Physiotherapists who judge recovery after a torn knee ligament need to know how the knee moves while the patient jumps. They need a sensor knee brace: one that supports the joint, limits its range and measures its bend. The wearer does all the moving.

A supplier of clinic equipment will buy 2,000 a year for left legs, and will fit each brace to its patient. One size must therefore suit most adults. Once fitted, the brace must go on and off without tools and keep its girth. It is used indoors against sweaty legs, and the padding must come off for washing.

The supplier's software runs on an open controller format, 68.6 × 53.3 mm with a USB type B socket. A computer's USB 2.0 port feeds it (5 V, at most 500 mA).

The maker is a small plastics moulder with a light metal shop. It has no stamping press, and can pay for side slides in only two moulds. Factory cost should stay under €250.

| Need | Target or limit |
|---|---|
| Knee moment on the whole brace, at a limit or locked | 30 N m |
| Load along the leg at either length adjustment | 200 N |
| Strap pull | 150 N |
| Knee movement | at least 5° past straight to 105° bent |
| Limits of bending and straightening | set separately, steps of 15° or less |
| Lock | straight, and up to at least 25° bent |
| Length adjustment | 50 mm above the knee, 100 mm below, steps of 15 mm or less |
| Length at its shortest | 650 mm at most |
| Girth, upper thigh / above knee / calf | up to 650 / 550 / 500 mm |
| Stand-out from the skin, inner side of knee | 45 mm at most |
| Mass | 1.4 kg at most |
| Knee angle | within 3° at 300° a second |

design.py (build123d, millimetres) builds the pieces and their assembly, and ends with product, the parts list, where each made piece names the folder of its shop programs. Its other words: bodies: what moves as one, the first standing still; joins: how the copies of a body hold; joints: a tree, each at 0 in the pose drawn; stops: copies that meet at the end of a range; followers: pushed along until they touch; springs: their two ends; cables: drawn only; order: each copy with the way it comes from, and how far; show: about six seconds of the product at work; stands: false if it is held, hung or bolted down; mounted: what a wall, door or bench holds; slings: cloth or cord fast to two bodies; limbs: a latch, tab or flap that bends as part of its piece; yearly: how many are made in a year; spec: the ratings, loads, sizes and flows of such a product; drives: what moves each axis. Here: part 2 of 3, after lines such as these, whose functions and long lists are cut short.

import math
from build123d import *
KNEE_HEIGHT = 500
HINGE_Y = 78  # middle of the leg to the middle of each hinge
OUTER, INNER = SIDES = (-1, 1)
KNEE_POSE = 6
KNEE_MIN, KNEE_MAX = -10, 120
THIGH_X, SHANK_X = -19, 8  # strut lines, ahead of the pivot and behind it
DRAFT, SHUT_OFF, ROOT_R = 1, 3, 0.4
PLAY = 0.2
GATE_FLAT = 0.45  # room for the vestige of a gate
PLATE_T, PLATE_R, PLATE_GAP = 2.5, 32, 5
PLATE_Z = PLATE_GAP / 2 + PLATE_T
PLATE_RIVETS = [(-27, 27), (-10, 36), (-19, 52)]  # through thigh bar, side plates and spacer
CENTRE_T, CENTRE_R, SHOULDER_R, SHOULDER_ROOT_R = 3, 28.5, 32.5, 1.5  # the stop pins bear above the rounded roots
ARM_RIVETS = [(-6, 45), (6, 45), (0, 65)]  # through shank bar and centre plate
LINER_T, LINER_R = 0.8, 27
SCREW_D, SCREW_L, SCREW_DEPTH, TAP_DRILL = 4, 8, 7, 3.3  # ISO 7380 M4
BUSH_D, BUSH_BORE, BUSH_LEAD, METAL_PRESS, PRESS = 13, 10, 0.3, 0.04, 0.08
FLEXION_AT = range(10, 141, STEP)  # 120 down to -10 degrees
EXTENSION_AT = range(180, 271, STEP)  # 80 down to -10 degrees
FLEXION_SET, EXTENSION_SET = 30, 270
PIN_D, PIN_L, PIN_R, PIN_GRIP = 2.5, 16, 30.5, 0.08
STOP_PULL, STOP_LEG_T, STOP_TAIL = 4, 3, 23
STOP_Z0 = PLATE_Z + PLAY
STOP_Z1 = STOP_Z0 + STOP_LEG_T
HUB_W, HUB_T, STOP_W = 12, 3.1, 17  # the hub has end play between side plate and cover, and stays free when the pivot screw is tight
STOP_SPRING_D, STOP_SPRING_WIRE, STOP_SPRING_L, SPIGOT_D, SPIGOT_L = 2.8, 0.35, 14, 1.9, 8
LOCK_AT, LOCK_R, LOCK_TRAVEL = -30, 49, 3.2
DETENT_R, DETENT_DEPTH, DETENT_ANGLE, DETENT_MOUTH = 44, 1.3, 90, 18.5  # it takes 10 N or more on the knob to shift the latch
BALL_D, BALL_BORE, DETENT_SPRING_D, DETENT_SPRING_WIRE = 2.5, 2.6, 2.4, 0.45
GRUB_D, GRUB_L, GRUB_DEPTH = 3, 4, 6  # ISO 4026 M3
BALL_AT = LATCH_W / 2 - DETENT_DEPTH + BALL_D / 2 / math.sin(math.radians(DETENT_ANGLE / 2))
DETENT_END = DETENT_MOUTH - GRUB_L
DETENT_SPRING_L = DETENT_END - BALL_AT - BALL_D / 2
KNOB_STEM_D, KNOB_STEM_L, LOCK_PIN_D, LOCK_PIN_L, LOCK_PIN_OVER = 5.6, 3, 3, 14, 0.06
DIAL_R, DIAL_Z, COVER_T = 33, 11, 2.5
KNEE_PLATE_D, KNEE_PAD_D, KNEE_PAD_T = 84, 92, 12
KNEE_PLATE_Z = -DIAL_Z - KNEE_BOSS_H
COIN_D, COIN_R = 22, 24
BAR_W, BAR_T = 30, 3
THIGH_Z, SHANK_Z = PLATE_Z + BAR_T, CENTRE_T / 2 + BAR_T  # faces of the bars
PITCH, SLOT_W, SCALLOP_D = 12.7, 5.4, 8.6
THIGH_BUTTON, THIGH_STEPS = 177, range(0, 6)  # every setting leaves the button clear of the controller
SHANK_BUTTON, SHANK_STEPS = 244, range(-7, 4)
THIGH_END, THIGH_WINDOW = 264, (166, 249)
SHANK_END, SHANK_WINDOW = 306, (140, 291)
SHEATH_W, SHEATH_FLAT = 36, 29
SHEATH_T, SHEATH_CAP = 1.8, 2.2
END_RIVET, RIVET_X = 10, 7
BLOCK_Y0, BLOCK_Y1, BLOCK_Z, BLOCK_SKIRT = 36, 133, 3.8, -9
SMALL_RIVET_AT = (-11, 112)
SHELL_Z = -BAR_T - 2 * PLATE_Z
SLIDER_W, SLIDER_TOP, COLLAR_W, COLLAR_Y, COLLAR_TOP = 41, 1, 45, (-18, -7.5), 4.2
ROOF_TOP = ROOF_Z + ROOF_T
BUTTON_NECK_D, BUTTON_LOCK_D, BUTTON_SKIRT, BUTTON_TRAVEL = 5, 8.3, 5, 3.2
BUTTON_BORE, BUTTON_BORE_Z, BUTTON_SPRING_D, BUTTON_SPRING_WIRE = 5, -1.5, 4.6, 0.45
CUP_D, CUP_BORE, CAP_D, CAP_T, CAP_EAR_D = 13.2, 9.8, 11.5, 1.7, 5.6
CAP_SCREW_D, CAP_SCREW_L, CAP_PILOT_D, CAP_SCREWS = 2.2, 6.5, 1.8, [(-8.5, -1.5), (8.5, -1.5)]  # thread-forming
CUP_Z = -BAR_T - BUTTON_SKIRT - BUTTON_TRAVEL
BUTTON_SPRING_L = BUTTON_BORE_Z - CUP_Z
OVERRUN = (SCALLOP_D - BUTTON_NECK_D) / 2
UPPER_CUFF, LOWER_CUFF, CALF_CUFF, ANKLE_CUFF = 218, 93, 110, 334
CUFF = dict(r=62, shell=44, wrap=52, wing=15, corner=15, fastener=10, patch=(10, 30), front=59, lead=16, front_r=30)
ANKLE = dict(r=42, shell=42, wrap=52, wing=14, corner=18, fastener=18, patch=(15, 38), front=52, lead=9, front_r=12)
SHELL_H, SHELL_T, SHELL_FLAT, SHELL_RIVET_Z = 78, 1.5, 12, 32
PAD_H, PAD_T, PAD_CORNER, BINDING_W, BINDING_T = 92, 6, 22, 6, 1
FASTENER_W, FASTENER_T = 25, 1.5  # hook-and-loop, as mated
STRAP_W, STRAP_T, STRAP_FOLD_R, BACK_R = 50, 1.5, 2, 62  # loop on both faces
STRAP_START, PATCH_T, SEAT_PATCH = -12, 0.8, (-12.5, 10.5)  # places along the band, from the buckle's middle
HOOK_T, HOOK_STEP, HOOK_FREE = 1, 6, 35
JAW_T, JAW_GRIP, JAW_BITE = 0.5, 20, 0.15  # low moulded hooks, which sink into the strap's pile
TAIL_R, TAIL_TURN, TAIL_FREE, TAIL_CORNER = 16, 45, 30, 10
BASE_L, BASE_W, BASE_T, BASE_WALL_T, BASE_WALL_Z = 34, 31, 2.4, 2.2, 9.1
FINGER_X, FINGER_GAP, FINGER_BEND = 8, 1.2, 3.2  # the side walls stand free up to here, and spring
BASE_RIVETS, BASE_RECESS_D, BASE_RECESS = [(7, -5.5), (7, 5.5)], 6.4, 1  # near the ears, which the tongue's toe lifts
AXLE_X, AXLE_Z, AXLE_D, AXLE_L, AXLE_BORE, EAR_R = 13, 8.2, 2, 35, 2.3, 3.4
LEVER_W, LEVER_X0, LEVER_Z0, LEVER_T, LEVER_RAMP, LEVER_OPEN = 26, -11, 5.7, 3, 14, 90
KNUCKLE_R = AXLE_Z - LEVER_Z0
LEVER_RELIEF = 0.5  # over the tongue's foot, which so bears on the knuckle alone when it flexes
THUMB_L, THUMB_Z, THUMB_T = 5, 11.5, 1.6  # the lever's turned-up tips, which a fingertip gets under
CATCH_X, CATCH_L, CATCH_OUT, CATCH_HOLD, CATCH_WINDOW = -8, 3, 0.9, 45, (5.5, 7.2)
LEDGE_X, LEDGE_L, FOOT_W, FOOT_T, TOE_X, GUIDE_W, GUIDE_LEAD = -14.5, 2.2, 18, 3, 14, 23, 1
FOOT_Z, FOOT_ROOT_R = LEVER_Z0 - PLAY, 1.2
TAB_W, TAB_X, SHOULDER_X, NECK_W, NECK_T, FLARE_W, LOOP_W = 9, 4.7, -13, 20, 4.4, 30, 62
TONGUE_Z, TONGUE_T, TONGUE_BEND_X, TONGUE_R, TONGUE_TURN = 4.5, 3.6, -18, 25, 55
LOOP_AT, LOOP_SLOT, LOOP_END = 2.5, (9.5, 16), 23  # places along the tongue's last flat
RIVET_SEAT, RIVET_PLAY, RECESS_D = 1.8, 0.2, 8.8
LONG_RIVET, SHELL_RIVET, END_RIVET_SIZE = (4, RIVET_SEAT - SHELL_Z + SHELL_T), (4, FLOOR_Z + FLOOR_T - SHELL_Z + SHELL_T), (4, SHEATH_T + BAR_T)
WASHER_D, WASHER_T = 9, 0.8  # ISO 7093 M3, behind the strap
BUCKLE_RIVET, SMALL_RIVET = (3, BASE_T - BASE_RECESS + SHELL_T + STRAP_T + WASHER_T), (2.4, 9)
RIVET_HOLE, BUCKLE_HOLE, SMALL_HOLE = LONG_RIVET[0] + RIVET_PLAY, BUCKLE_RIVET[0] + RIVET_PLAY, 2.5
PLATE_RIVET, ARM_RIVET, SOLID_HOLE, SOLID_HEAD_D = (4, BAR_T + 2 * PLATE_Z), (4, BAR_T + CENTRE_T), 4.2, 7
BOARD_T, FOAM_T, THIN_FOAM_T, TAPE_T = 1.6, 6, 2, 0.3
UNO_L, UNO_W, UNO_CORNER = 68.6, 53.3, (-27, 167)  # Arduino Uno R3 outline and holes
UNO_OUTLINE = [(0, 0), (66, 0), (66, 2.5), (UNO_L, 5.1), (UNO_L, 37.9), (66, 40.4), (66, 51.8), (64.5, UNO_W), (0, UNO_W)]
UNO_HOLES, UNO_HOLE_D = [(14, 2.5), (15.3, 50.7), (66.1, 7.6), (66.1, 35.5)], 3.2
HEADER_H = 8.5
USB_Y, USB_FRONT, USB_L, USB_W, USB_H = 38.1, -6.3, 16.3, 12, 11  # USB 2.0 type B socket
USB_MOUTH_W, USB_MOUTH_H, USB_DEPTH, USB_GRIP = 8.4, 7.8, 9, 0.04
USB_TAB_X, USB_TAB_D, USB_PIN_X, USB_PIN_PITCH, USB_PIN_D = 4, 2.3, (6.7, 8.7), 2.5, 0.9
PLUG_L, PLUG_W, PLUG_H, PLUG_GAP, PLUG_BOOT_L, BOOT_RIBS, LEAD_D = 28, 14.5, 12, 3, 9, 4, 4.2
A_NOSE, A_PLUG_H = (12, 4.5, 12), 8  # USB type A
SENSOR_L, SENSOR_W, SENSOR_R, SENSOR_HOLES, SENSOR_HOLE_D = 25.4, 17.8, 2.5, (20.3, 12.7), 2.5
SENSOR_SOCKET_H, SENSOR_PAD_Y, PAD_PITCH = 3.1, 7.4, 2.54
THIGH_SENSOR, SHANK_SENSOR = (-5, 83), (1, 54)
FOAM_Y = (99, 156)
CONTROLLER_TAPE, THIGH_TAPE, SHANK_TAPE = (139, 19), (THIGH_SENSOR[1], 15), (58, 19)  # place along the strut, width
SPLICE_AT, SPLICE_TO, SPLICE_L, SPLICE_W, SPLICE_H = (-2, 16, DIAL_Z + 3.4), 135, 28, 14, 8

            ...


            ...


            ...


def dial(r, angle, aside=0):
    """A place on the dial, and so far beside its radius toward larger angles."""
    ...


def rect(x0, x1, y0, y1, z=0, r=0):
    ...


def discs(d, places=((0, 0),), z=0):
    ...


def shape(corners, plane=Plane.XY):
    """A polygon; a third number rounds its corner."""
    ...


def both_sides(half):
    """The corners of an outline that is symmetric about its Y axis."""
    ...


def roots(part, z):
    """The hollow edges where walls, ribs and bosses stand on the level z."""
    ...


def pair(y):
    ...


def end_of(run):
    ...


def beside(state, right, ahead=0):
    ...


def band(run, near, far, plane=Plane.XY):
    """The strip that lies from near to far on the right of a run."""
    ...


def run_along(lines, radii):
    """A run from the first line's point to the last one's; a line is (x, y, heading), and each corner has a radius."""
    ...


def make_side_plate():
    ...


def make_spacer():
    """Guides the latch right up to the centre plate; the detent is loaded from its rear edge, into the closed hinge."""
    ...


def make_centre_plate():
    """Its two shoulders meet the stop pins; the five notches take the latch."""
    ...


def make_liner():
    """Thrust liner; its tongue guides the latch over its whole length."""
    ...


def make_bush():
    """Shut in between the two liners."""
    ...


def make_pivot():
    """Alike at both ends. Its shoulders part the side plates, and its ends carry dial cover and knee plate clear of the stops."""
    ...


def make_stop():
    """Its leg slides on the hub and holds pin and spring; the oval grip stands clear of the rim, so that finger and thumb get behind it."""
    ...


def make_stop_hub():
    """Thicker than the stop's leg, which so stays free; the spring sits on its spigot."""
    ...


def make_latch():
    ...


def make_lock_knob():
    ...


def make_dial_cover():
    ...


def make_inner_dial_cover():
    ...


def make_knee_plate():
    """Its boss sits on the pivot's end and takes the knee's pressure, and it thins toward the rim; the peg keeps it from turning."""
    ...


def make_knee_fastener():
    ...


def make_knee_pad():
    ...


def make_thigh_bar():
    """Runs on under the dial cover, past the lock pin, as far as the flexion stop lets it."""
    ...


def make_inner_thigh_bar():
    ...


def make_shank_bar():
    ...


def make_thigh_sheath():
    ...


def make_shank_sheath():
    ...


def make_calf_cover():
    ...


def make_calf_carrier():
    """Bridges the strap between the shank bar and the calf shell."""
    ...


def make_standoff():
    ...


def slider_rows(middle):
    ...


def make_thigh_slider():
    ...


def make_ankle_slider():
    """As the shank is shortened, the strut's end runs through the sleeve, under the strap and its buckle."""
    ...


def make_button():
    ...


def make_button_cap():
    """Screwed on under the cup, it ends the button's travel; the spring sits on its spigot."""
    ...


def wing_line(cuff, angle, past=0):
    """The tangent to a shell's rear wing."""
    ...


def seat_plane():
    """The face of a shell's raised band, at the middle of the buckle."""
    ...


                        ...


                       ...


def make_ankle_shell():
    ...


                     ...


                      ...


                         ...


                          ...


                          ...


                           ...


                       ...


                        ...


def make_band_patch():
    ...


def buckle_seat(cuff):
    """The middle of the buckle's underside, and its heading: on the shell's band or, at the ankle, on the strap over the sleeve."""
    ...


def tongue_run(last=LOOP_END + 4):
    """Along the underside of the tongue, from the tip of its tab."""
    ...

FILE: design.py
def rear_lines(cuff, shell_y):
    """Where the strap leaves the rear wing of the outer pad, and where it meets that of the inner one."""
    x, y, wrap = wing_line(cuff, cuff["wrap"], cuff["wing"] + BINDING_T)
    return (x, y, wrap), (*beside((x, 2 * shell_y - y, 180 - wrap), PATCH_T), 180 - wrap)


def on_strap(state):
    return (*beside(state, STRAP_T + HOOK_T), state[2] - 180)


def tab_seat(cuff, shell_y, turn=0):
    """Where a hook tab comes onto the strap, so many degrees into the bend behind the leg."""
    start, heading, (lead, (r, bend), _) = run_along(rear_lines(cuff, shell_y), [BACK_R])
    return on_strap(end_of((start, heading, [lead, (r, bend - turn)])))


def strap_run(cuff, shell_y, over, over_radii, tab):
    """From the buckle's rivets round the back of the leg and under the inner strut to the front, then through the tongue's loop and back on itself.
    It is drawn as supplied: the spare length goes on over the inner strut, which stands so high over its bar, to the tab."""
    seat, front, r, lead, front_r, layers = buckle_seat(cuff), cuff["front"], cuff["r"], cuff["lead"], cuff["front_r"], 2 * STRAP_T + HOOK_T
    rear, inner_rear = rear_lines(cuff, shell_y)
    along, off = beside(end_of(tongue_run(LOOP_SLOT[0] + STRAP_T + STRAP_FOLD_R + 3.5)), TONGUE_T / 2 - STRAP_FOLD_R - STRAP_T)
    loop = (*beside(seat, off, along), 360 + seat[2] - TONGUE_TURN)
    if cuff is CUFF:
        x, y = beside(seat, PATCH_T, -BASE_L / 2)
        first, first_r = [(*beside(seat, -SHELL_T - STRAP_T, STRAP_START), seat[2]), (0, 0, 0)], [10, r]
        inner, inner_r = [(x, 2 * shell_y - y, 180 - seat[2]), (x, 2 * shell_y - y, 180 + front)], [3, 6]
    else:
        first, first_r = [(*beside(seat, -STRAP_T, -BASE_L / 2), seat[2])], [4]
        inner, inner_r = [(-inner_rear[0], inner_rear[1], 180 + front)], [r + PATCH_T]
    lines = [*first, rear, inner_rear, (0, 2 * shell_y + PATCH_T, 180), *inner, (*beside(loop, 0, -lead), 270), loop]
    start, heading, steps = run_along(lines, [*first_r, BACK_R, r + PATCH_T, *inner_r, front_r, front_r])
    steps.append((STRAP_FOLD_R + STRAP_T, -180))
    fold = end_of((start, heading, steps))
    spare = [fold, (*beside(fold, 0, lead - 2), 90), (*beside(inner[-1], layers), front), (0, 2 * shell_y + over - SHELL_Z + STRAP_T, 0),
             *([(*beside(inner_rear, layers), -cuff["wrap"])] if tab[2] < -90 else []), (*beside(tab, JAW_BITE - JAW_T - STRAP_T, -HOOK_STEP), tab[2])]
    return start, heading, steps + run_along(spare, [front_r, front_r + layers, *over_radii, BACK_R - 2 * HOOK_STEP])[2]


THIGH_SHELL_Y = HINGE_Y + THIGH_Z + SHELL_Z
SHANK_SHELL_Y = HINGE_Y + SHANK_Z + SHELL_Z
# Let out, the straps close round 750 at the upper thigh, 650 at the lower thigh and 600 at calf and ankle. At the fitting each is
# cut to the leg, so that its tab lies in front, between tongue and inner strut
TAB_SEATS = [on_strap(wing_line(CUFF, CUFF["wrap"])), tab_seat(CUFF, THIGH_SHELL_Y, 20), tab_seat(CUFF, SHANK_SHELL_Y), tab_seat(ANKLE, SHANK_SHELL_Y)]
UPPER_STRAP_RUN = strap_run(CUFF, THIGH_SHELL_Y, COLLAR_TOP, (25, 25), TAB_SEATS[0])
THIGH_STRAP_RUN = strap_run(CUFF, THIGH_SHELL_Y, DIAL_Z - THIGH_Z + PLAY, (25, 55), TAB_SEATS[1])
CALF_STRAP_RUN = strap_run(CUFF, SHANK_SHELL_Y, BLOCK_Z + 1, (25, 25), TAB_SEATS[2])
ANKLE_STRAP_RUN = strap_run(ANKLE, SHANK_SHELL_Y, ROOF_TOP, (8, 8), TAB_SEATS[3])


def strip(run, thickness, width):
    with BuildPart() as p:
        extrude(band(run, 0, thickness), amount=width / 2, both=True)
    return p.part


def strap_holes(cuff):
    """The holes for the buckle's rivets: how far from the strap's start, and from its middle."""
    return [(x - (STRAP_START if cuff is CUFF else -BASE_L / 2), y) for x, y in BASE_RIVETS]


def strap(run, cuff):
    with BuildPart() as p:
        add(strip(run, STRAP_T, STRAP_W))
        with BuildSketch(Plane(Pos(*run[0]) * Rot(0, 0, run[1]) * Rot(90, 0, 0))):
            add(discs(BUCKLE_HOLE, strap_holes(cuff)))
        extrude(amount=2 * STRAP_T, both=True, mode=Mode.SUBTRACT)
    return p.part


def make_upper_strap(): return strap(UPPER_STRAP_RUN, CUFF)
def make_thigh_strap(): return strap(THIGH_STRAP_RUN, CUFF)
def make_calf_strap(): return strap(CALF_STRAP_RUN, CUFF)
def make_ankle_strap(): return strap(ANKLE_STRAP_RUN, ANKLE)


HOOK_R = BACK_R + STRAP_T + HOOK_T
HOOK_TURN = round(math.degrees(HOOK_FREE / HOOK_R))


def hook_run(*tail):
    """Its hooks cling to the strap and set the girth."""
    return (-JAW_GRIP - HOOK_STEP, 0), 0, [JAW_GRIP + HOOK_STEP, (HOOK_R, -HOOK_TURN), *tail]


def jaw_run():
    """Folded with its hooks inside and sewn onto the tab next to the fold, the jaw shuts on the strap's end. Peeled open, it comes off, and the strap can be trimmed."""
    leaf = JAW_GRIP + HOOK_STEP
    return (-leaf, JAW_T), 0, [leaf, (STRAP_T / 2 - JAW_BITE, 180), leaf]


def tail_run():
    """The end of the ankle strap's tab stands off, to be pulled by."""
    return hook_run((TAIL_R, TAIL_TURN), TAIL_FREE)


def make_hook_tab(): return strip(hook_run(), HOOK_T, STRAP_W)
def make_tab_jaw(): return strip(jaw_run(), JAW_T, STRAP_W)


def make_ankle_hook_tab():
    with BuildPart() as p:
        add(strip(tail_run(), HOOK_T, STRAP_W))
        chamfer(p.edges().filter_by(lambda e: abs(e.length - HOOK_T) < 0.001).sort_by(Axis.X)[-2:], TAIL_CORNER)
    return p.part


def buckle_windows():
    """Axle holes and the windows that the lever snaps into."""
    with BuildSketch(Plane.XZ) as s:
        with Locations((AXLE_X, AXLE_Z)):
            Circle((AXLE_D - PRESS) / 2)
        with Locations((CATCH_X, sum(CATCH_WINDOW) / 2)):
            Rectangle(CATCH_L + 1, CATCH_WINDOW[1] - CATCH_WINDOW[0])
    return s.sketch


def make_buckle_base():
    """The strap pulls the tongue's foot against the ledge, whose two ribs lead it in and stiffen the floor; the shut lever keeps the foot down."""
    inside, low, pocket = BASE_W / 2 - BASE_WALL_T, TONGUE_Z - 0.1 - BASE_T, FOOT_W / 2 + 0.3
    ear = [(AXLE_X - EAR_R, 0), (AXLE_X + EAR_R, 0), (AXLE_X + EAR_R, AXLE_Z + EAR_R, EAR_R - 0.6), (AXLE_X - EAR_R, AXLE_Z + EAR_R, EAR_R - 0.6)]
    lead_in = [(inside, CATCH_WINDOW[1] + 0.4), (inside + 0.9, BASE_WALL_Z), (inside, BASE_WALL_Z)]
    funnel = both_sides([(pocket, BASE_T), (pocket, BASE_T + low - GUIDE_LEAD), (pocket + GUIDE_LEAD, BASE_T + low)])
    with BuildPart() as p:
        for side in SIDES:
            extrude(rect(AXLE_X - EAR_R, AXLE_X + EAR_R, side * inside, side * AXLE_L / 2, r=0.8), amount=AXLE_Z + EAR_R, taper=DRAFT)
        extrude(shape(ear, Plane.XZ), amount=AXLE_L, both=True, mode=Mode.INTERSECT)
        extrude(rect(-BASE_L / 2, BASE_L / 2, -BASE_W / 2 - 0.1, BASE_W / 2 + 0.1, r=1.5), amount=BASE_T)
        extrude(rect(LEDGE_X - LEDGE_L, FINGER_X + 1, -GUIDE_W / 2, GUIDE_W / 2, BASE_T, r=0.8), amount=low)
        extrude(shape(funnel, Plane.YZ.offset(LEDGE_X)), amount=BASE_L, mode=Mode.SUBTRACT)
        extrude(rect(TOE_X + GATE_FLAT + PLAY, BASE_L / 2 - 0.5, -inside - 1, inside + 1, BASE_T), amount=LEVER_Z0 - BASE_T, taper=DRAFT)  # ties the ears, and stops toe and heel
        for side in SIDES:
            extrude(rect(-BASE_L, FINGER_X, side * (inside - FINGER_GAP), side * (inside - 0.1), r=0.5), amount=BASE_T, taper=-DRAFT, mode=Mode.SUBTRACT)
            extrude(rect(0.5 - BASE_L / 2, AXLE_X - 1, side * inside, side * BASE_W / 2, BASE_T, r=0.8), amount=BASE_WALL_Z - BASE_T, taper=DRAFT)
            extrude(shape([(side * y, z) for y, z in lead_in], Plane.YZ.offset(CATCH_X)), amount=CATCH_L / 2 + 0.5, both=True, mode=Mode.SUBTRACT)
        extrude(buckle_windows(), amount=AXLE_L, both=True, mode=Mode.SUBTRACT)
        with Locations(*[(x, y, BASE_T) for x, y in BASE_RIVETS]):
            CounterBoreHole(BUCKLE_HOLE / 2, BASE_RECESS_D / 2, BASE_RECESS)
    return p.part


def thumb_side():
    """The underside of the lever's turned-up tips, from the root outward."""
    return [(LEVER_X0, LEVER_Z0 + LEVER_T - 0.2), (LEVER_X0 - 1.2, LEVER_Z0 + LEVER_T + 1), (LEVER_X0 - THUMB_L, THUMB_Z)]


def make_buckle_lever():
    top, peak = LEVER_Z0 + LEVER_T, LEVER_Z0 + CATCH_OUT
    crest = (AXLE_X - KNUCKLE_R * sin(LEVER_RAMP), AXLE_Z + KNUCKLE_R * cos(LEVER_RAMP))
    side_view = [(AXLE_X, LEVER_Z0), (LEVER_X0, LEVER_Z0), *thumb_side(), (LEVER_X0 - THUMB_L, THUMB_Z + THUMB_T, 0.6), (LEVER_X0 + 3, top, 5),
                 (crest[0] - (crest[1] - top) / tan(LEVER_RAMP), top, 20), crest]
    catch = [(LEVER_W / 2, LEVER_Z0), (LEVER_W / 2 + CATCH_OUT, peak), (LEVER_W / 2, peak + CATCH_OUT / tan(CATCH_HOLD))]
    with BuildPart() as p:
        with BuildSketch(Plane.XZ):
            add(shape(side_view))
            with Locations((AXLE_X, AXLE_Z)):
                Circle(KNUCKLE_R)
                Rectangle(KNUCKLE_R, KNUCKLE_R, align=Align.MIN)  # the heel stops it upright
                Circle(AXLE_BORE / 2, mode=Mode.SUBTRACT)
        extrude(amount=LEVER_W / 2, both=True)
        extrude(rect(LEVER_X0 - THUMB_L - PLAY, BASE_L, -LEVER_W / 2 - PLAY, LEVER_W / 2 + PLAY, r=3), amount=2 * THUMB_Z, mode=Mode.INTERSECT)
        extrude(rect(-BASE_L, TAB_X + 0.3, -TAB_W / 2 - 0.3, TAB_W / 2 + 0.3, r=1), amount=2 * THUMB_Z, mode=Mode.SUBTRACT)
        extrude(rect(-BASE_L, AXLE_X - KNUCKLE_R, -FOOT_W / 2 - 0.5, FOOT_W / 2 + 0.5, LEVER_Z0), amount=LEVER_RELIEF, mode=Mode.SUBTRACT)
        for side in SIDES:
            extrude(shape([(side * y, z) for y, z in catch], Plane.YZ.offset(CATCH_X)), amount=CATCH_L / 2, both=True)
    return p.part


def make_buckle_tongue():
    """Its toe tucks under the lever's knuckle, so the strap's pull bears on the pin and can't open the lever. It is thickest over the ledge, where it is bent most."""
    at = lambda along: beside(end_of(tongue_run(along)), TONGUE_T / 2)[0]
    tip, top, sole = end_of(tongue_run()), TONGUE_Z + NECK_T, FOOT_Z - FOOT_T
    back = run_along([(TAB_X, top, 180), (*beside(tip, TONGUE_T), tip[2])], [TONGUE_R + TONGUE_T])
    foot = both_sides([(FOOT_W / 2 - GUIDE_LEAD, sole), (FOOT_W / 2, sole + GUIDE_LEAD), (FOOT_W / 2, FOOT_Z)])

    def outline(z):
        grow = (top - z) * tan(0.6)
        half = [(TAB_X - 0.4 + grow, TAB_W / 2 + grow, 1), (SHOULDER_X + grow, TAB_W / 2 + grow, 2.5), (SHOULDER_X + grow, NECK_W / 2 + grow, 1), (TONGUE_BEND_X - 3, NECK_W / 2 + grow, 12),
                (at(LOOP_AT) + grow, FLARE_W / 2 + 3 + grow, 6), (at(LOOP_AT) + grow, LOOP_W / 2 + grow, 3), (at(LOOP_END) - grow, LOOP_W / 2 + grow, 3)]
        return shape([*half, *[(c[0], -c[1], *c[2:]) for c in half[::-1]]], Plane.XY.offset(z))

    with BuildPart() as p:
        loft([outline(tip[1]), outline(top + 1)], ruled=True)
        extrude(band(tongue_run(), 0, TONGUE_T, Plane.XZ) + band(back, -TONGUE_T / 2, 0, Plane.XZ), amount=LOOP_W, both=True, mode=Mode.INTERSECT)
        extrude(rect(at(LOOP_SLOT[1]) - 0.3, at(LOOP_SLOT[0]) + 0.3, -STRAP_W / 2 - 1.3, STRAP_W / 2 + 1.3, top, r=1.8), amount=tip[1] - top, taper=0.6, mode=Mode.SUBTRACT)
        fillet([f for f in p.faces() if f.inner_wires() and f.normal_at().Z > 0][0].inner_wires()[0].edges(), 1)  # the strap runs over this rim
        extrude(shape(foot, Plane.YZ.offset(LEDGE_X)), amount=TOE_X - LEDGE_X)
        fillet(roots(p.part, FOOT_Z), FOOT_ROOT_R)
        extrude(shape([(AXLE_X - 0.5, sole), (TOE_X, sole), (TOE_X, sole + 0.7)], Plane.XZ), amount=FOOT_W, both=True, mode=Mode.SUBTRACT)
        extrude(rect(SHOULDER_X + 2, TAB_X - 3.5, 2.5 - TAB_W / 2, TAB_W / 2 - 2.5, sole, r=1.5), amount=FOOT_T, taper=3, mode=Mode.SUBTRACT)  # cores out the tab
    return p.part


# ======== Electronics

def usb_legs():
    """Hole size and places of the socket's two shell tabs and four contacts."""
    return [(USB_TAB_D, [(USB_TAB_X, USB_Y + side * USB_W / 2) for side in SIDES]),
            (USB_PIN_D, [(x, USB_Y + side * USB_PIN_PITCH / 2) for x in USB_PIN_X for side in SIDES])]


def make_controller_board():
    with BuildPart() as p:
        extrude(shape(UNO_OUTLINE), amount=BOARD_T)
        for d, places in [(UNO_HOLE_D, UNO_HOLES), *usb_legs()]:
            extrude(discs(d, places), amount=BOARD_T, mode=Mode.SUBTRACT)
    return p.part


def make_sensor_board():
    with BuildPart() as p:
        with BuildSketch():
            RectangleRounded(SENSOR_L, SENSOR_W, SENSOR_R)
            with GridLocations(*SENSOR_HOLES, 2, 2):
                Circle(SENSOR_HOLE_D / 2, mode=Mode.SUBTRACT)
        extrude(amount=BOARD_T)
    return p.part


def make_usb_socket():
    with BuildPart() as p:
        extrude(rect(USB_FRONT, USB_FRONT + USB_L, USB_Y - USB_W / 2, USB_Y + USB_W / 2, BOARD_T), amount=USB_H)
        fillet(p.edges().filter_by(Axis.X).group_by(Axis.Z)[-1], 0.6)
        for d, places in usb_legs():
            extrude(discs(d - 0.25, places, BOARD_T + 1), amount=-BOARD_T - 2.4)
        with BuildSketch(Plane.YZ.offset(USB_FRONT)):
            with Locations((USB_Y, BOARD_T + USB_H / 2)):
                Rectangle(USB_MOUTH_W, USB_MOUTH_H)
        extrude(amount=USB_DEPTH, mode=Mode.SUBTRACT)
    return p.part


def usb_plug(nose_w, nose_h, nose_l, body_h):
    """The nose ends at z = 0; the lead leaves toward +z."""
    with BuildPart() as p:
        extrude(rect(-nose_w / 2, nose_w / 2, -nose_h / 2, nose_h / 2), amount=nose_l)
        extrude(rect(-PLUG_W / 2, PLUG_W / 2, -body_h / 2, body_h / 2, nose_l, r=2), amount=PLUG_L, taper=1.5)
        extrude(discs(LEAD_D + 3, z=nose_l + PLUG_L), amount=PLUG_BOOT_L, taper=5)
        for k in range(1, BOOT_RIBS):
            with BuildSketch(Plane.XY.offset(nose_l + PLUG_L + k * PLUG_BOOT_L / BOOT_RIBS)):
                Circle(LEAD_D)
                Circle(LEAD_D / 2 + 0.4, mode=Mode.SUBTRACT)
            extrude(amount=0.4, both=True, mode=Mode.SUBTRACT)
    return p.part


def make_usb_b_plug(): return usb_plug(USB_MOUTH_W + USB_GRIP, USB_MOUTH_H, USB_DEPTH + PLUG_GAP, PLUG_H)
def make_usb_a_plug(): return usb_plug(*A_NOSE, A_PLUG_H)  # USB type A


def make_controller_foam():
    with BuildPart() as p:
        extrude(rect(-SHEATH_FLAT / 2, SHEATH_FLAT / 2, *FOAM_Y, r=2), amount=FOAM_T)
    return p.part


def make_sensor_foam():
    with BuildPart() as p:
        extrude(rect(1 - SENSOR_L / 2, SENSOR_L / 2 - 1, 1 - SENSOR_W / 2, SENSOR_W / 2 - 1, r=2), amount=THIN_FOAM_T)
    return p.part


# The tapes are drawn in plan, with Y inward from the face of the bar, and without wrinkles
BOARD_Z = SHEATH_T + FOAM_T
THIGH_SENSOR_Z, SHANK_SENSOR_Z = SHEATH_T + THIN_FOAM_T, BLOCK_Z + THIN_FOAM_T


def on_shell(side, angle, lift, past):
    x, y = beside(wing_line(CUFF, angle), lift, past)
    return (side * x, y - SHELL_Z, side * angle)


def make_controller_tape():
    """One full turn round board and strut, and on over itself; its end lies on the shell."""
    top, front, rear, under = -(BOARD_Z + BOARD_T + HEADER_H + 0.2), UNO_CORNER[0], UNO_CORNER[0] + UNO_W, SHEATH_W / 2 + 0.4
    lines = [(0, top, 0), (rear, 0, 90), (under, BAR_T, 128), (0, BAR_T, 180), (-under, BAR_T, 230), (front, 0, 270), (0, top - TAPE_T - 0.05, 360), (rear + 1, top, 360 + 76)]
    x, y, heading = on_shell(1, 22, 0, 5)
    return strip(run_along([*lines, (x, y, 360 + heading)], [1, 0.6, 0.6, 0.6, 0.6, 1, 1.5, 3]), TAPE_T, CONTROLLER_TAPE[1])


def make_thigh_tape():
    top = -(THIGH_SENSOR_Z + BOARD_T + SENSOR_SOCKET_H)
    lines = [(-SHEATH_W / 2, BAR_T, -90), (0, top, 0), (SHEATH_FLAT / 2, top, 48), on_shell(1, 29, STRAP_T, 5)]
    return strip(run_along(lines, [2, 8, 6]), TAPE_T, THIGH_TAPE[1])


def make_shank_tape():
    top, half = -(SHANK_SENSOR_Z + BOARD_T + SENSOR_SOCKET_H), SHEATH_W / 2
    lines = [(-half, -BLOCK_SKIRT - 1, -90), (-half, -BLOCK_Z, -50), (0, top, 0), (half, -BLOCK_Z, 60), (half, -BLOCK_SKIRT - 1, 90)]
    return strip(run_along(lines, [1.5, 3, 3, 1.5]), TAPE_T, SHANK_TAPE[1])


def make_splice():
    with BuildPart() as p:
        for along, wide, high in ((0, 0.85, 0.85), (0.3, 1, 1), (0.7, 1, 0.85), (1, 0.6, 0.3)):
            with BuildSketch(Plane.XZ.offset(-along * SPLICE_L)):
                Ellipse(wide * SPLICE_W / 2, high * SPLICE_H / 2)
        loft()
        split(bisect_by=Plane.XY.offset(DIAL_Z - SPLICE_AT[2]))  # pressed flat on the dial, to which its tape sticks
    return p.part


# ======== Standard parts

def rivet(d, grip):
    """As set: the flat head on z = 0, the rolled end under the grip."""
    head, clinch = 0.3 * d, 0.22 * d
    with BuildPart() as p:
        revolve(shape([(0, head), (d, head, 0.6 * head), (d, 0), (d / 2, 0), (d / 2, -grip), (0.8 * d, -grip), (0.8 * d, -grip - clinch, 0.6 * clinch),
                       (0.35 * d, -grip - clinch), (0.35 * d, 0.4 * d - grip), (0, 0.4 * d - grip)], Plane.XZ), axis=Axis.Z)
    return p.part


def solid_rivet(d, grip):
    """As set: the countersunk head flush with z = 0, the shank swollen into its hole, the upset end under the grip."""
    shank, head = SOLID_HOLE / 2, SOLID_HEAD_D / 2
    with BuildPart() as p:
        revolve(shape([(0, 0), (head, 0), (shank, shank - head), (shank, -grip), (0.75 * d, -grip), (0.75 * d, -grip - 0.35 * d, 0.2 * d), (0, -grip - 0.35 * d)], Plane.XZ), axis=Axis.Z)
    return p.part


def pin(d, length):
    with BuildPart() as p:
        extrude(discs(d), amount=length)
        chamfer(p.edges().filter_by(GeomType.CIRCLE), d / 10)
    return p.part


def make_lock_pin():
    """Grooved pin, as driven in: the ridges beside its three grooves stand to 3.06, and bite into latch and knob."""
    with BuildPart() as p:
        add(pin(LOCK_PIN_D + LOCK_PIN_OVER, LOCK_PIN_L))
        with BuildSketch():
            with PolarLocations(LOCK_PIN_D / 2, 3):
                RegularPolygon(0.25, 4)
        extrude(amount=LOCK_PIN_L, mode=Mode.SUBTRACT)
    return p.part


def coil(outer, wire, length):
    with BuildPart() as p:
        extrude(discs(outer), amount=length)
        extrude(discs(outer - 2 * wire), amount=length, mode=Mode.SUBTRACT)
    return p.part


def make_stop_spring(): return coil(STOP_SPRING_D, STOP_SPRING_WIRE, STOP_SPRING_L)
def make_detent_spring(): return coil(DETENT_SPRING_D, DETENT_SPRING_WIRE, DETENT_SPRING_L)
def make_button_spring(): return coil(BUTTON_SPRING_D, BUTTON_SPRING_WIRE, BUTTON_SPRING_L)


def make_ball():
    with BuildPart() as p:
        Sphere(BALL_D / 2)
    return p.part


def make_pivot_screw():
    with BuildPart() as p:
        revolve(shape([(0, 2.2), (1.6, 2.2), (3.4, 1), (3.8, 0.3), (3.8, 0), (SCREW_D / 2, 0), (SCREW_D / 2, 0.5 - SCREW_L), (SCREW_D / 2 - 0.5, -SCREW_L), (0, -SCREW_L)], Plane.XZ), axis=Axis.Z)
        with BuildSketch(Plane.XY.offset(2.2)):
            RegularPolygon(1.25, 6, major_radius=False)
        extrude(amount=-1.3, mode=Mode.SUBTRACT)
    return p.part


def make_cap_screw():
    with BuildPart() as p:
        revolve(shape([(0, 1.8), (1.4, 1.8), (2.1, 1), (2.1, 0), (CAP_SCREW_D / 2, 0), (CAP_SCREW_D / 2, 1.8 - CAP_SCREW_L), (0.2, -CAP_SCREW_L), (0, -CAP_SCREW_L)], Plane.XZ), axis=Axis.Z)
        with BuildSketch(Plane.XY.offset(1.8)):
            Rectangle(2, 0.5)
            Rectangle(0.5, 2)
        extrude(amount=-1, mode=Mode.SUBTRACT)
    return p.part


def make_washer():
    with BuildPart() as p:
        extrude(discs(WASHER_D), amount=WASHER_T)
        extrude(discs(BUCKLE_HOLE), amount=WASHER_T, mode=Mode.SUBTRACT)
    return p.part


def make_detent_screw():
    with BuildPart() as p:
        extrude(discs(GRUB_D), amount=-GRUB_L)
        chamfer(p.edges().filter_by(GeomType.CIRCLE), 0.3)
        with BuildSketch():
            RegularPolygon(0.75, 6, major_radius=False)
        extrude(amount=-GRUB_L / 2, mode=Mode.SUBTRACT)
    return p.part


# ======== Places

SHANK = Pos(0, 0, KNEE_HEIGHT)
THIGH = SHANK * Rot(0, KNEE_POSE, 0)


def outward(link, side, x=0, y=0, z=0, angle=0):
    """At a place of the hinge, with Z outward and Y along an angle of the dial."""
    return link * Pos(x, side * (HINGE_Y + z), y) * Rot(0, angle, 0) * Location(Plane((0, 0, 0), x_dir=(-side, 0, 0), z_dir=(0, side, 0)))


def flat(link, side, z, thickness):
    """A flat piece lies the same way round in both hinges."""
    return link * Pos(0, side * (HINGE_Y + z + thickness / 2) + thickness / 2, 0) * Rot(90, 0, 0)


def thigh(side, x=0, y=0, z=0): return outward(THIGH, side, THIGH_X, 0, THIGH_Z) * Pos(x, y, z)
def shank(side, x=0, y=0, z=0): return outward(SHANK, side, SHANK_X, 0, SHANK_Z, 180) * Pos(x, y, z)
def lock(side): return flat(THIGH, side, 0, 0) * Rot(0, 0, -LOCK_AT)


def plan(link, x, height, depth, side=OUTER):
    return link * Pos(x, side * depth, height) * Rot(0, 0, 0 if side == OUTER else 180)


def cuffs(side):
    """From the hip down."""
    return [plan(THIGH, THIGH_X, UPPER_CUFF, THIGH_SHELL_Y, side), plan(THIGH, THIGH_X, LOWER_CUFF, THIGH_SHELL_Y, side),
            plan(SHANK, SHANK_X, -CALF_CUFF, SHANK_SHELL_Y, side), plan(SHANK, SHANK_X, -ANKLE_CUFF, SHANK_SHELL_Y, side)]


def buckle(place, cuff):
    x, y, heading = buckle_seat(cuff)
    return place * Pos(x, y, 0) * Rot(0, 0, heading) * Rot(90, 0, 0)


BUCKLES = [buckle(place, cuff) for place, cuff in zip(cuffs(OUTER), (CUFF, CUFF, CUFF, ANKLE))]
TABS = [place * Pos(x, y) * Rot(0, 0, heading) for place, (x, y, heading) in zip(cuffs(OUTER), TAB_SEATS)]
STOPS = [outward(THIGH, side, angle=angle) * Rot(0, flip, 0) for side in SIDES for angle, flip in ((FLEXION_SET, 0), (EXTENSION_SET, 180))]
BUTTONS = [*[thigh(side, y=THIGH_BUTTON) for side in SIDES], *[shank(side, y=SHANK_BUTTON) for side in SIDES]]
CONTROLLER = thigh(OUTER, *UNO_CORNER, BOARD_Z) * Rot(0, 0, -90)
SENSORS = [thigh(OUTER, *THIGH_SENSOR, THIGH_SENSOR_Z) * Rot(0, 0, 90), shank(OUTER, *SHANK_SENSOR, SHANK_SENSOR_Z) * Rot(0, 0, -90)]
B_PLUG = CONTROLLER * Pos(USB_FRONT + USB_DEPTH, USB_Y, BOARD_T + USB_H / 2) * Rot(0, -90, 0) * Rot(0, 0, 90)
A_PLUG = Pos(-262, -40, A_PLUG_H / 2) * Rot(-90, 0, 0)
SPLICE = outward(THIGH, OUTER, *SPLICE_AT, SPLICE_TO)
STOP_MID = STOP_Z0 + STOP_LEG_T / 2

if __name__ == "__main__":
    side_plate, spacer, centre_plate, liner, bush, pivot, screw = make_side_plate(), make_spacer(), make_centre_plate(), make_liner(), make_bush(), make_pivot(), make_pivot_screw()
    stop, stop_hub, stop_spring, long_pin = make_stop(), make_stop_hub(), make_stop_spring(), pin(PIN_D, PIN_L)
    latch, lock_pin, knob, ball, detent_spring = make_latch(), make_lock_pin(), make_lock_knob(), make_ball(), make_detent_spring()
    knee_plate, knee_pad, knee_fastener, detent_screw = make_knee_plate(), make_knee_pad(), make_knee_fastener(), make_detent_screw()
    shank_bar, thigh_sheath, shank_sheath = make_shank_bar(), make_thigh_sheath(), make_shank_sheath()
    calf_cover, calf_carrier, standoff = make_calf_cover(), make_calf_carrier(), make_standoff()
    thigh_slider, ankle_slider, button, button_spring, button_cap = make_thigh_slider(), make_ankle_slider(), make_button(), make_button_spring(), make_button_cap()
    thigh_shell, calf_shell, ankle_shell, cuff_pad, ankle_pad = make_thigh_shell(), make_calf_shell(), make_ankle_shell(), make_cuff_pad(), make_ankle_pad()

    cuff_binding, ankle_binding, cuff_fastener, ankle_fastener = make_cuff_binding(), make_ankle_binding(), make_cuff_fastener(), make_ankle_fastener()
    hook_tab, tab_jaw, band_patch, wing_patch, ankle_patch = make_hook_tab(), make_tab_jaw(), make_band_patch(), make_wing_patch(), make_ankle_patch()
    cap_screw, buckle_rivet, washer, sensor_foam = make_cap_screw(), rivet(*BUCKLE_RIVET), make_washer(), make_sensor_foam()
    base, lever, tongue, axle, sensor = make_buckle_base(), make_buckle_lever(), make_buckle_tongue(), pin(AXLE_D, AXLE_L), make_sensor_board()
    long_rivet, shell_rivet, end_rivet = rivet(*LONG_RIVET), rivet(*SHELL_RIVET), rivet(*END_RIVET_SIZE)
    plate_rivet, arm_rivet, small_rivet = solid_rivet(*PLATE_RIVET), solid_rivet(*ARM_RIVET), rivet(*SMALL_RIVET)
    over = Rot(0, 180, 0)

    assembly = Compound(children=[
        *[flat(THIGH, s, z, PLATE_T) * side_plate for s in SIDES for z in (-PLATE_Z, PLATE_GAP / 2)],  # Side plate
        *[flat(THIGH, s, -PLATE_GAP / 2, PLATE_GAP) * spacer for s in SIDES],  # Spacer
        *[flat(SHANK, s, -CENTRE_T / 2, CENTRE_T) * centre_plate for s in SIDES],  # Centre plate
        *[outward(THIGH, s, z=z, angle=LOCK_AT) * liner for s in SIDES for z in (-PLATE_GAP / 2, PLATE_GAP / 2 - LINER_T)],  # Liner
        *[outward(SHANK, s, z=-CENTRE_T / 2) * bush for s in SIDES],  # Bush
        *[outward(THIGH, s) * pivot for s in SIDES],  # Pivot
        *[outward(THIGH, s) * face * Pos(0, 0, DIAL_Z) * screw for face in (Pos(), over) for s in SIDES],  # Pivot screw
        *[at * stop for at in STOPS],  # Stop
        *[at * Pos(0, PIN_R, STOP_Z1 - PIN_L) * long_pin for at in STOPS],  # Stop pin
        *[at * Pos(0, 0, STOP_MID) * stop_hub for at in STOPS],  # Stop hub
        *[at * Pos(0, -HUB_W / 2, STOP_MID) * Rot(90, 0, 0) * stop_spring for at in STOPS],  # Stop spring
        *[lock(s) * Pos(0, 0, -CENTRE_T / 2) * latch for s in SIDES],  # Latch
        *[outward(THIGH, s, *dial(LOCK_R, LOCK_AT), -CENTRE_T / 2) * lock_pin for s in SIDES],  # Lock pin
        *[outward(THIGH, s, *dial(LOCK_R, LOCK_AT), DIAL_Z + 0.3, LOCK_AT) * knob for s in SIDES],  # Lock knob
        *[lock(s) * Pos(BALL_AT, DETENT_R, 0) * ball for s in SIDES],  # Detent ball
        *[lock(s) * Pos(DETENT_END, DETENT_R, 0) * Rot(0, -90, 0) * detent_spring for s in SIDES],  # Detent spring
        *[lock(s) * Pos(DETENT_MOUTH, DETENT_R, 0) * Rot(0, 90, 0) * detent_screw for s in SIDES],  # Detent screw
        outward(THIGH, OUTER) * make_dial_cover(),  # Dial cover-1
        outward(THIGH, INNER) * make_inner_dial_cover(),  # Inner dial cover-1
        *[outward(THIGH, s, angle=LOCK_AT) * knee_plate for s in SIDES],  # Knee plate
        *[outward(THIGH, s, 0, y, KNEE_PLATE_Z - FASTENER_T) * knee_fastener for s in SIDES for y in (-COIN_R, COIN_R)],  # Knee fastener
        *[outward(THIGH, s, z=KNEE_PLATE_Z - FASTENER_T - KNEE_PAD_T / 2) * knee_pad for s in SIDES],  # Knee pad
        thigh(OUTER) * make_thigh_bar(),  # Thigh bar-1
        thigh(INNER) * make_inner_thigh_bar(),  # Inner thigh bar-1
        *[shank(s) * shank_bar for s in SIDES],  # Shank bar
        *[thigh(s) * thigh_sheath for s in SIDES],  # Thigh sheath
        *[shank(s) * shank_sheath for s in SIDES],  # Shank sheath
        *[shank(s) * calf_cover for s in SIDES],  # Calf cover
        *[shank(s) * calf_carrier for s in SIDES],  # Calf carrier
        *[thigh(s, x, y, SHELL_Z) * standoff for s in SIDES for x, y in pair(LOWER_CUFF + SHELL_RIVET_Z)],  # Standoff
        *[at * thigh_slider for at in BUTTONS[:2]],  # Thigh slider
        *[at * ankle_slider for at in BUTTONS[2:]],  # Ankle slider
        *[at * button for at in BUTTONS],  # Button
        *[at * Pos(0, 0, CUP_Z) * button_spring for at in BUTTONS],  # Button spring
        *[at * Pos(0, 0, CUP_Z - CAP_T) * button_cap for at in BUTTONS],  # Button cap
        *[at * Pos(x, y, CUP_Z - CAP_T) * over * cap_screw for at in BUTTONS for x, y in CAP_SCREWS],  # Cap screw
        *[cuffs(s)[k] * (over if s == INNER else Pos()) * thigh_shell for k in (0, 1) for s in SIDES],  # Thigh shell
        *[cuffs(s)[2] * (over if s == INNER else Pos()) * calf_shell for s in SIDES],  # Calf shell
        *[cuffs(s)[3] * ankle_shell for s in SIDES],  # Ankle shell
        *[cuffs(s)[k] * cuff_pad for k in range(3) for s in SIDES],  # Cuff pad
        *[cuffs(s)[3] * ankle_pad for s in SIDES],  # Ankle pad
        *[cuffs(s)[k] * cuff_binding for k in range(3) for s in SIDES],  # Cuff binding
        *[cuffs(s)[3] * ankle_binding for s in SIDES],  # Ankle binding
        *[cuffs(s)[k] * cuff_fastener for k in range(3) for s in SIDES],  # Cuff fastener
        *[cuffs(s)[3] * ankle_fastener for s in SIDES],  # Ankle fastener
        cuffs(OUTER)[0] * make_upper_strap(),  # Upper strap-1
        cuffs(OUTER)[1] * make_thigh_strap(),  # Thigh strap-1
        cuffs(OUTER)[2] * make_calf_strap(),  # Calf strap-1
        cuffs(OUTER)[3] * make_ankle_strap(),  # Ankle strap-1
        *[at * over * seat_plane().location * band_patch for at in cuffs(INNER)[:3]],  # Band patch
        *[at * over * wing_patch for at in cuffs(INNER)[:3]],  # Wing patch
        *[cuffs(INNER)[3] * face * ankle_patch for face in (Pos(), over)],  # Ankle patch
        *[at * hook_tab for at in TABS[:3]],  # Hook tab
        TABS[3] * make_ankle_hook_tab(),  # Ankle hook tab-1
        *[at * tab_jaw for at in TABS],  # Tab jaw
        *[at * base for at in BUCKLES],  # Buckle base
        *[at * lever for at in BUCKLES],  # Buckle lever
        *[at * tongue for at in BUCKLES],  # Buckle tongue
        *[at * Pos(AXLE_X, AXLE_L / 2, AXLE_Z) * Rot(90, 0, 0) * axle for at in BUCKLES],  # Buckle pin
        *[at * Pos(x, y, BASE_T - BASE_RECESS) * buckle_rivet for at in BUCKLES for x, y in BASE_RIVETS],  # Buckle rivet
        *[at * Pos(x, y, -SHELL_T - STRAP_T - WASHER_T) * washer for at in BUCKLES[:3] for x, y in BASE_RIVETS],  # Buckle washer
        *[outward(THIGH, s, x, y, THIGH_Z) * plate_rivet for s in SIDES for x, y in PLATE_RIVETS],  # Plate rivet
        *[shank(s, x, y) * arm_rivet for s in SIDES for x, y in ARM_RIVETS],  # Arm rivet
        *[shank(s, *SMALL_RIVET_AT, BLOCK_Z) * small_rivet for s in SIDES],  # Small rivet
        *[thigh(s, x, y, SHELL_Z - SHELL_T) * over * long_rivet for s in SIDES for x, y in pair(LOWER_CUFF - SHELL_RIVET_Z)],  # Long rivet
        *[thigh(s, x, y, RIVET_SEAT) * long_rivet for s in SIDES for x, y in pair(LOWER_CUFF + SHELL_RIVET_Z)],  # Long rivet
        *[shank(s, x, y, RIVET_SEAT) * long_rivet for s in SIDES for x, y in pair(CALF_CUFF - SHELL_RIVET_Z)],  # Long rivet
        *[thigh(s, x, y, SHELL_Z - SHELL_T) * over * shell_rivet for s in SIDES for row in slider_rows(UPPER_CUFF) for x, y in pair(row)],  # Shell rivet
        *[shank(s, x, y, SHELL_Z - SHELL_T) * over * shell_rivet for s in SIDES for x, y in pair(CALF_CUFF + SHELL_RIVET_Z)],  # Shell rivet
        *[shank(s, x, y, SHELL_Z - SHELL_T) * over * shell_rivet for s in SIDES for row in slider_rows(ANKLE_CUFF) for x, y in pair(row)],  # Shell rivet
        *[strut(s, x, y, SHEATH_T) * end_rivet for strut, end in ((thigh, THIGH_END), (shank, SHANK_END)) for s in SIDES for x, y in pair(end - END_RIVET)],  # End rivet
        thigh(OUTER, z=SHEATH_T) * make_controller_foam(),  # Controller foam-1
        *[at * Pos(0, 0, -THIN_FOAM_T) * sensor_foam for at in SENSORS],  # Sensor foam
        CONTROLLER * make_controller_board(),  # Controller board-1
        *[at * sensor for at in SENSORS],  # Sensor board
        CONTROLLER * make_usb_socket(),  # USB socket-1
        B_PLUG * make_usb_b_plug(),  # USB B plug-1
        A_PLUG * make_usb_a_plug(),  # USB A plug-1
        plan(THIGH, THIGH_X, CONTROLLER_TAPE[0], HINGE_Y + THIGH_Z) * make_controller_tape(),  # Controller tape-1
        plan(THIGH, THIGH_X, THIGH_TAPE[0], HINGE_Y + THIGH_Z) * make_thigh_tape(),  # Thigh tape-1
        plan(SHANK, SHANK_X, -SHANK_TAPE[0], HINGE_Y + SHANK_Z) * make_shank_tape(),  # Shank tape-1
        SPLICE * make_splice(),  # Wire splice-1
    ])

# ======== Product

def made(name, material, finish, **more):
    return {name: {"folder": name.lower().replace(" ", "_"), "material": material, "finish": finish, **more}}


def bought(name, what, finish, **more):
    return {name: {"bought": what, "finish": finish, **more}}


def bought_rivet(name, d, grip):
    return bought(name, f"semi-tubular rivet DIN 6791 {d}x{2 * math.ceil((grip + 0.55 * d) / 2)}, aluminium, black", "black anodised aluminium", material="aluminium 5052-H32", set=True)


def bought_solid_rivet(name, d, grip, finish, material):
    return bought(name, f"solid countersunk rivet {d}x{2 * math.ceil((grip + 0.8 * d) / 2)}, 90 degree head", finish, material=material, set=True)


def bought_fastener(name, what):
    return bought(name, f"hook-and-loop {what}", "#171717 fabric", material="fabric")


def bought_tape(name):
    return bought(name, "self-adhesive PVC insulating tape", "#121212 plastic", material="PVC", flexible=True)


BLACK, CHARCOAL, GREY, PALE = "#1b1b1c plastic", "#333333 plastic", "#4a4a4a plastic", "#c9c9c6 plastic"
WEBBING, FACING = "#171717 fabric", "#1d1d20 fabric"
PIECES = {
    **made("Side plate", "aluminium 7075-T6", "black anodised aluminium"),
    **made("Spacer", "aluminium 6061-T6", "black anodised aluminium"),
    **made("Centre plate", "stainless steel 420", "blackened steel"),
    **made("Liner", "acetal (POM)", BLACK),
    **made("Bush", "phosphor bronze", "bronze"),
    **made("Pivot", "stainless steel 303", "stainless steel"),
    **bought("Pivot screw", "ISO7380 M4x8 with nylon locking patch", "blackened steel"),
    **made("Stop", "acetal (POM)", PALE),
    **bought("Stop pin", "hardened dowel pin ISO 8734 2.5x16", "stainless steel", material="stainless steel 420"),
    **made("Stop hub", "acetal (POM)", BLACK),
    **made("Stop spring", "stainless steel 304", "stainless steel"),
    **made("Latch", "stainless steel 420", "blackened steel"),
    **bought("Lock pin", "grooved pin ISO 8740 3x14, A1", "stainless steel", material="stainless steel 303"),
    **made("Lock knob", "acetal (POM)", PALE),
    **bought("Detent ball", "BALL 2.5", "steel"),
    **made("Detent spring", "stainless steel 304", "stainless steel"),
    **bought("Detent screw", "ISO4026 M3x4 with nylon locking patch", "blackened steel"),
    **made("Dial cover", "ABS", BLACK),
    **made("Inner dial cover", "ABS", BLACK),
    **made("Knee plate", "ABS", "#0e0e0f plastic"),
    **made("Knee pad", "foam", "#a9a592 foam"),
    **made("Thigh bar", "aluminium 6061-T6", "dark grey anodised aluminium"),
    **made("Inner thigh bar", "aluminium 6061-T6", "dark grey anodised aluminium"),
    **made("Shank bar", "aluminium 6061-T6", "dark grey anodised aluminium"),
    **made("Thigh sheath", "ABS", BLACK),
    **made("Shank sheath", "ABS", BLACK),
    **made("Calf cover", "ABS", BLACK),
    **made("Calf carrier", "PA6-GF30", BLACK),
    **bought("Standoff", "round nylon spacer 4.2x8x10", BLACK, material="PA6"),
    **made("Thigh slider", "PA6-GF30", BLACK),
    **made("Ankle slider", "PA6-GF30", BLACK),
    **made("Button", "stainless steel 303", "stainless steel"),
    **made("Button spring", "stainless steel 304", "stainless steel"),
    **made("Button cap", "PA6-GF30", BLACK),
    **bought("Cap screw", "TAPPING 2.2x6.5", "zinc steel"),
    **made("Thigh shell", "PA6", CHARCOAL),
    **made("Calf shell", "PA6", CHARCOAL),
    **made("Ankle shell", "PA6", CHARCOAL),
    **made("Cuff pad", "foam", FACING),
    **made("Ankle pad", "foam", FACING),
    **bought("Cuff binding", "binding tape 25 mm, by the metre", "#2b2a28 fabric", material="fabric"),
    **bought("Ankle binding", "binding tape 25 mm, by the metre, short length", "#2b2a28 fabric", material="fabric"),
    **bought_fastener("Cuff fastener", "tape 25 mm, self-adhesive pair, by the metre"),
    **bought_fastener("Ankle fastener", "tape 25 mm, self-adhesive pair, by the metre, short length"),
    **bought_fastener("Knee fastener", "coins 22 mm, self-adhesive pair"),
    **bought_fastener("Band patch", "tape 50 mm, hook half, self-adhesive, by the metre"),
    **bought_fastener("Wing patch", "tape 50 mm, hook half, self-adhesive, by the metre, shorter length"),
    **bought_fastener("Ankle patch", "tape 50 mm, hook half, self-adhesive, by the metre, shortest length"),
    **made("Upper strap", "fabric", WEBBING),
    **made("Thigh strap", "fabric", WEBBING),
    **made("Calf strap", "fabric", WEBBING),
    **made("Ankle strap", "fabric", WEBBING),
    **made("Hook tab", "fabric", WEBBING),
    **made("Ankle hook tab", "fabric", WEBBING),
    **made("Tab jaw", "fabric", WEBBING, flexible=True),
    **made("Buckle base", "acetal (POM)", "#a5a5a3 plastic"),
    **made("Buckle lever", "acetal (POM)", GREY),
    **made("Buckle tongue", "PA6-GF30", GREY),
    **bought("Buckle pin", "coiled spring pin ISO 8751 2x35, A2", "stainless steel", material="stainless steel 304"),
    **bought_rivet("Buckle rivet", *BUCKLE_RIVET),
    **bought("Buckle washer", "large washer ISO 7093 M3, aluminium", "aluminium", material="aluminium 5052-H32"),
    **bought_solid_rivet("Plate rivet", *PLATE_RIVET, "aluminium", "aluminium 5052-H32"),
    **bought_solid_rivet("Arm rivet", *ARM_RIVET, "zinc steel", "cold-heading steel C10C"),
    **bought("Small rivet", "blind rivet ISO 15977 2.4x12, black", "black anodised aluminium", material="aluminium 5052-H32", set=True),
    **bought_rivet("Long rivet", *LONG_RIVET),
    **bought_rivet("Shell rivet", *SHELL_RIVET),
    **bought_rivet("End rivet", *END_RIVET_SIZE),
    **made("Controller foam", "foam", "black foam"),
    **made("Sensor foam", "foam", "black foam"),
    **made("Controller board", "FR4", "#0f3550 plastic"),
    **made("Sensor board", "FR4", "black plastic"),
    **bought("USB socket", "USB 2.0 type B socket, through-hole", "nickel", material="brass C260", grams=3.5),
    **bought("USB B plug", "USB 2.0 lead, type B plug", "#e6e3cf plastic", material="PVC", grams=8),
    **bought("USB A plug", "USB 2.0 lead, type A plug to the computer, 5 V 500 mA", "#e6e3cf plastic", material="PVC", grams=7),
    **bought_tape("Controller tape"),
    **bought_tape("Thigh tape"),
    **bought_tape("Shank tape"),
    **bought("Wire splice", "four solder splices wrapped in PVC tape", "#2a2a2a plastic", material="PVC", grams=2),  # soldered and wrapped at the bench, from bought solder and tape
}


def c(name, *numbers):
    return [f"{name}-{n}" for n in numbers]


def at(place, x=0, y=0, z=0):
    return [round(v, 3) for v in (place * Pos(x, y, z)).position]


def way(place, x=0, y=0, z=0):
    return [round(v, 6) for v in (place * Pos(x, y, z)).position - place.position]


SIDE_NAMES = ("outer", "inner")
STOP_NAMES = [f"{side} {kind} stop" for side in SIDE_NAMES for kind in ("flexion", "extension")]
BUTTON_NAMES = [f"{side} {link} button" for link in ("thigh", "shank") for side in SIDE_NAMES]
BUCKLE_NAMES = ("upper thigh", "lower thigh", "calf", "ankle")
BUCKLE_LINKS = ("thigh slider", "thigh", "shank", "ankle slider")
STRAPS = ("Upper strap-1", "Thigh strap-1", "Calf strap-1", "Ankle strap-1")
HOOKS = [*c("Hook tab", 1, 2, 3), "Ankle hook tab-1"]
SHELLS = [*c("Thigh shell", 1, 2, 3, 4), *c("Calf shell", 1, 2), *c("Ankle shell", 1, 2)]
PADS = [*c("Cuff pad", *range(1, 7)), *c("Ankle pad", 1, 2)]
BINDINGS = [*c("Cuff binding", *range(1, 7)), *c("Ankle binding", 1, 2)]
FASTENERS = [*c("Cuff fastener", *range(1, 7)), *c("Ankle fastener", 1, 2)]
PATCHES = [*[[f"Band patch-{n}", f"Wing patch-{n}"] for n in (1, 2, 3)], c("Ankle patch", 1, 2)]
BUCKLE_RIVETS = [c("Buckle rivet", 2 * n - 1, 2 * n) for n in (1, 2, 3, 4)]
WASHERS = [*[c("Buckle washer", 2 * n - 1, 2 * n) for n in (1, 2, 3)], []]
THIGH_BARS = ("Thigh bar-1", "Inner thigh bar-1")
SLIDERS = [*c("Thigh slider", 1, 2), *c("Ankle slider", 1, 2)]
COVERS = ("Dial cover-1", "Inner dial cover-1")


def cuff_copies(k):
    return [*[copy for kind in (SHELLS, FASTENERS, PADS, BINDINGS) for copy in kind[2 * k:2 * k + 2]], STRAPS[k], HOOKS[k], *PATCHES[k], *BUCKLE_RIVETS[k], *WASHERS[k],
            *[f"{piece}-{k + 1}" for piece in ("Tab jaw", "Buckle base", "Buckle pin")]]


BODIES = {
    "thigh": [],
    "shank": [*[copy for name in ("Centre plate", "Bush", "Shank bar", "Shank sheath", "Calf cover", "Calf carrier", "Small rivet") for copy in c(name, 1, 2)],
              *c("Arm rivet", *range(1, 7)), *c("Long rivet", 9, 10, 11, 12), *c("Shell rivet", 9, 10, 11, 12), *c("End rivet", 5, 6, 7, 8),
              *cuff_copies(2), "Sensor foam-2", "Sensor board-2", "Shank tape-1"],
    "thigh slider": [*SLIDERS[:2], *c("Button cap", 1, 2), *c("Cap screw", 1, 2, 3, 4), *c("Button spring", 1, 2), *c("Shell rivet", *range(1, 9)), *cuff_copies(0)],
    "ankle slider": [*SLIDERS[2:], *c("Button cap", 3, 4), *c("Cap screw", 5, 6, 7, 8), *c("Button spring", 3, 4), *c("Shell rivet", *range(13, 21)), *cuff_copies(3)],
    **{name: c("Button", n) for n, name in enumerate(BUTTON_NAMES, 1)},
    **{f"{name} hub": [f"Stop hub-{n}", f"Stop spring-{n}"] for n, name in enumerate(STOP_NAMES, 1)},
    **{name: [f"Stop-{n}", f"Stop pin-{n}"] for n, name in enumerate(STOP_NAMES, 1)},
    **{f"{side} lock": [f"Latch-{n}", f"Lock pin-{n}", f"Lock knob-{n}"] for n, side in enumerate(SIDE_NAMES, 1)},
    **{f"{side} detent": [f"Detent ball-{n}"] for n, side in enumerate(SIDE_NAMES, 1)},
    **{f"{name} {part}": [f"Buckle {part}-{n}"] for n, name in enumerate(BUCKLE_NAMES, 1) for part in ("lever", "tongue")},
}

JOINS = [
    *[[f"Bush-{n}", f"Centre plate-{n}", "press"] for n in (1, 2)],
    *[[f"Pivot-{(n + 1) // 2}", f"Side plate-{n}", "press"] for n in (1, 2, 3, 4)],
    *[[f"Arm rivet-{n}", f"{other}-{(n + 2) // 3}", "stake"] for n in range(1, 7) for other in ("Centre plate", "Shank bar")],
    *[[f"Plate rivet-{3 * n - k}", other, "stake"] for n in (1, 2) for k in range(3) for other in (THIGH_BARS[n - 1], f"Spacer-{n}", *c("Side plate", 2 * n - 1, 2 * n))],
    *[[f"Long rivet-{n}", f"{other}-{(n - 7) // 2}", "stake"] for n in (9, 10, 11, 12) for other in ("Shank bar", "Calf shell")],  # the other rivets are set likewise
    *[[f"Stop pin-{n}", f"Stop-{n}", "press"] for n in (1, 2, 3, 4)],
    *[[f"Lock pin-{n}", f"{other}-{n}", "press"] for n in (1, 2) for other in ("Latch", "Lock knob")],
    *[[f"Buckle pin-{n}", f"Buckle base-{n}", "press"] for n in (1, 2, 3, 4)],
    # Two rivets hold each buckle and its strap's end to the outer shell or slider; hook patches hold the strap to the inner shell.
    *[[rivet_copy, other, "stake"] for k, seat in enumerate([*SHELLS[:6:2], SLIDERS[2]]) for rivet_copy in BUCKLE_RIVETS[k] for other in (f"Buckle base-{k + 1}", seat, STRAPS[k])],
    *[[patch_copy, shell_copy, "glue"] for pair_of, shell_copy in zip(PATCHES, SHELLS[1::2]) for patch_copy in pair_of],
    *[[f"Tab jaw-{n}", hook, "sew"] for n, hook in enumerate(HOOKS, 1)],
    *[[f"Tab jaw-{n}", strap_copy, "clamp"] for n, strap_copy in enumerate(STRAPS, 1)],  # pressed shut, its hooks grip both faces of the strap's end
    *[[tape, other, "glue"] for tape, shell_copy, pad in zip(FASTENERS, SHELLS, PADS) for other in (shell_copy, pad)],
    *[[f"Knee fastener-{n}", f"{other}-{(n + 1) // 2}", "glue"] for n in (1, 2, 3, 4) for other in ("Knee plate", "Knee pad")],
    # The foam is double-sided tape.
    *[["Controller foam-1", other, "glue"] for other in ("Thigh sheath-1", "Controller board-1")],
    *[[f"Sensor foam-{n}", other, "glue"] for n, seat in enumerate(("Thigh sheath-1", "Calf cover-1"), 1) for other in (seat, f"Sensor board-{n}")],
    ["Controller tape-1", "Controller board-1", "glue"], ["Controller tape-1", "Thigh bar-1", "glue"],
    ["Thigh tape-1", "Thigh sheath-1", "glue"], ["Thigh tape-1", "Thigh strap-1", "glue"], ["Shank tape-1", "Calf cover-1", "glue"], ["Wire splice-1", "Dial cover-1", "glue"],
    ["USB socket-1", "Controller board-1", "solder"],
    ["USB B plug-1", "USB socket-1", "press"],  # the socket's spring fingers hold it, and it unplugs by hand
]

KNEE_RANGE = [KNEE_MIN - KNEE_POSE, KNEE_MAX - KNEE_POSE]
FLEXION_RANGE = [FLEXION_AT[0] - FLEXION_SET, FLEXION_AT[-1] - FLEXION_SET]
EXTENSION_RANGE = [EXTENSION_AT[0] - EXTENSION_SET, EXTENSION_AT[-1] - EXTENSION_SET]


def telescope(name, link, moves, place, steps, buttons, holds):
    return {"name": name, "type": "slide", "on": link, "moves": moves, "at": at(place), "axis": way(place, y=1), "holds_by": holds,
            "range": [steps[0] * PITCH - OVERRUN, steps[-1] * PITCH + OVERRUN], "after": {b: BUTTON_TRAVEL for b in buttons}}


JOINTS = [
    {"name": "knee", "type": "hinge", "on": "thigh", "moves": "shank", "at": at(THIGH), "axis": [0, -1, 0], "range": KNEE_RANGE, "holds_by": "hand",
     "after": {f"{name} setting": FLEXION_RANGE[0] for name in STOP_NAMES[::2]}},
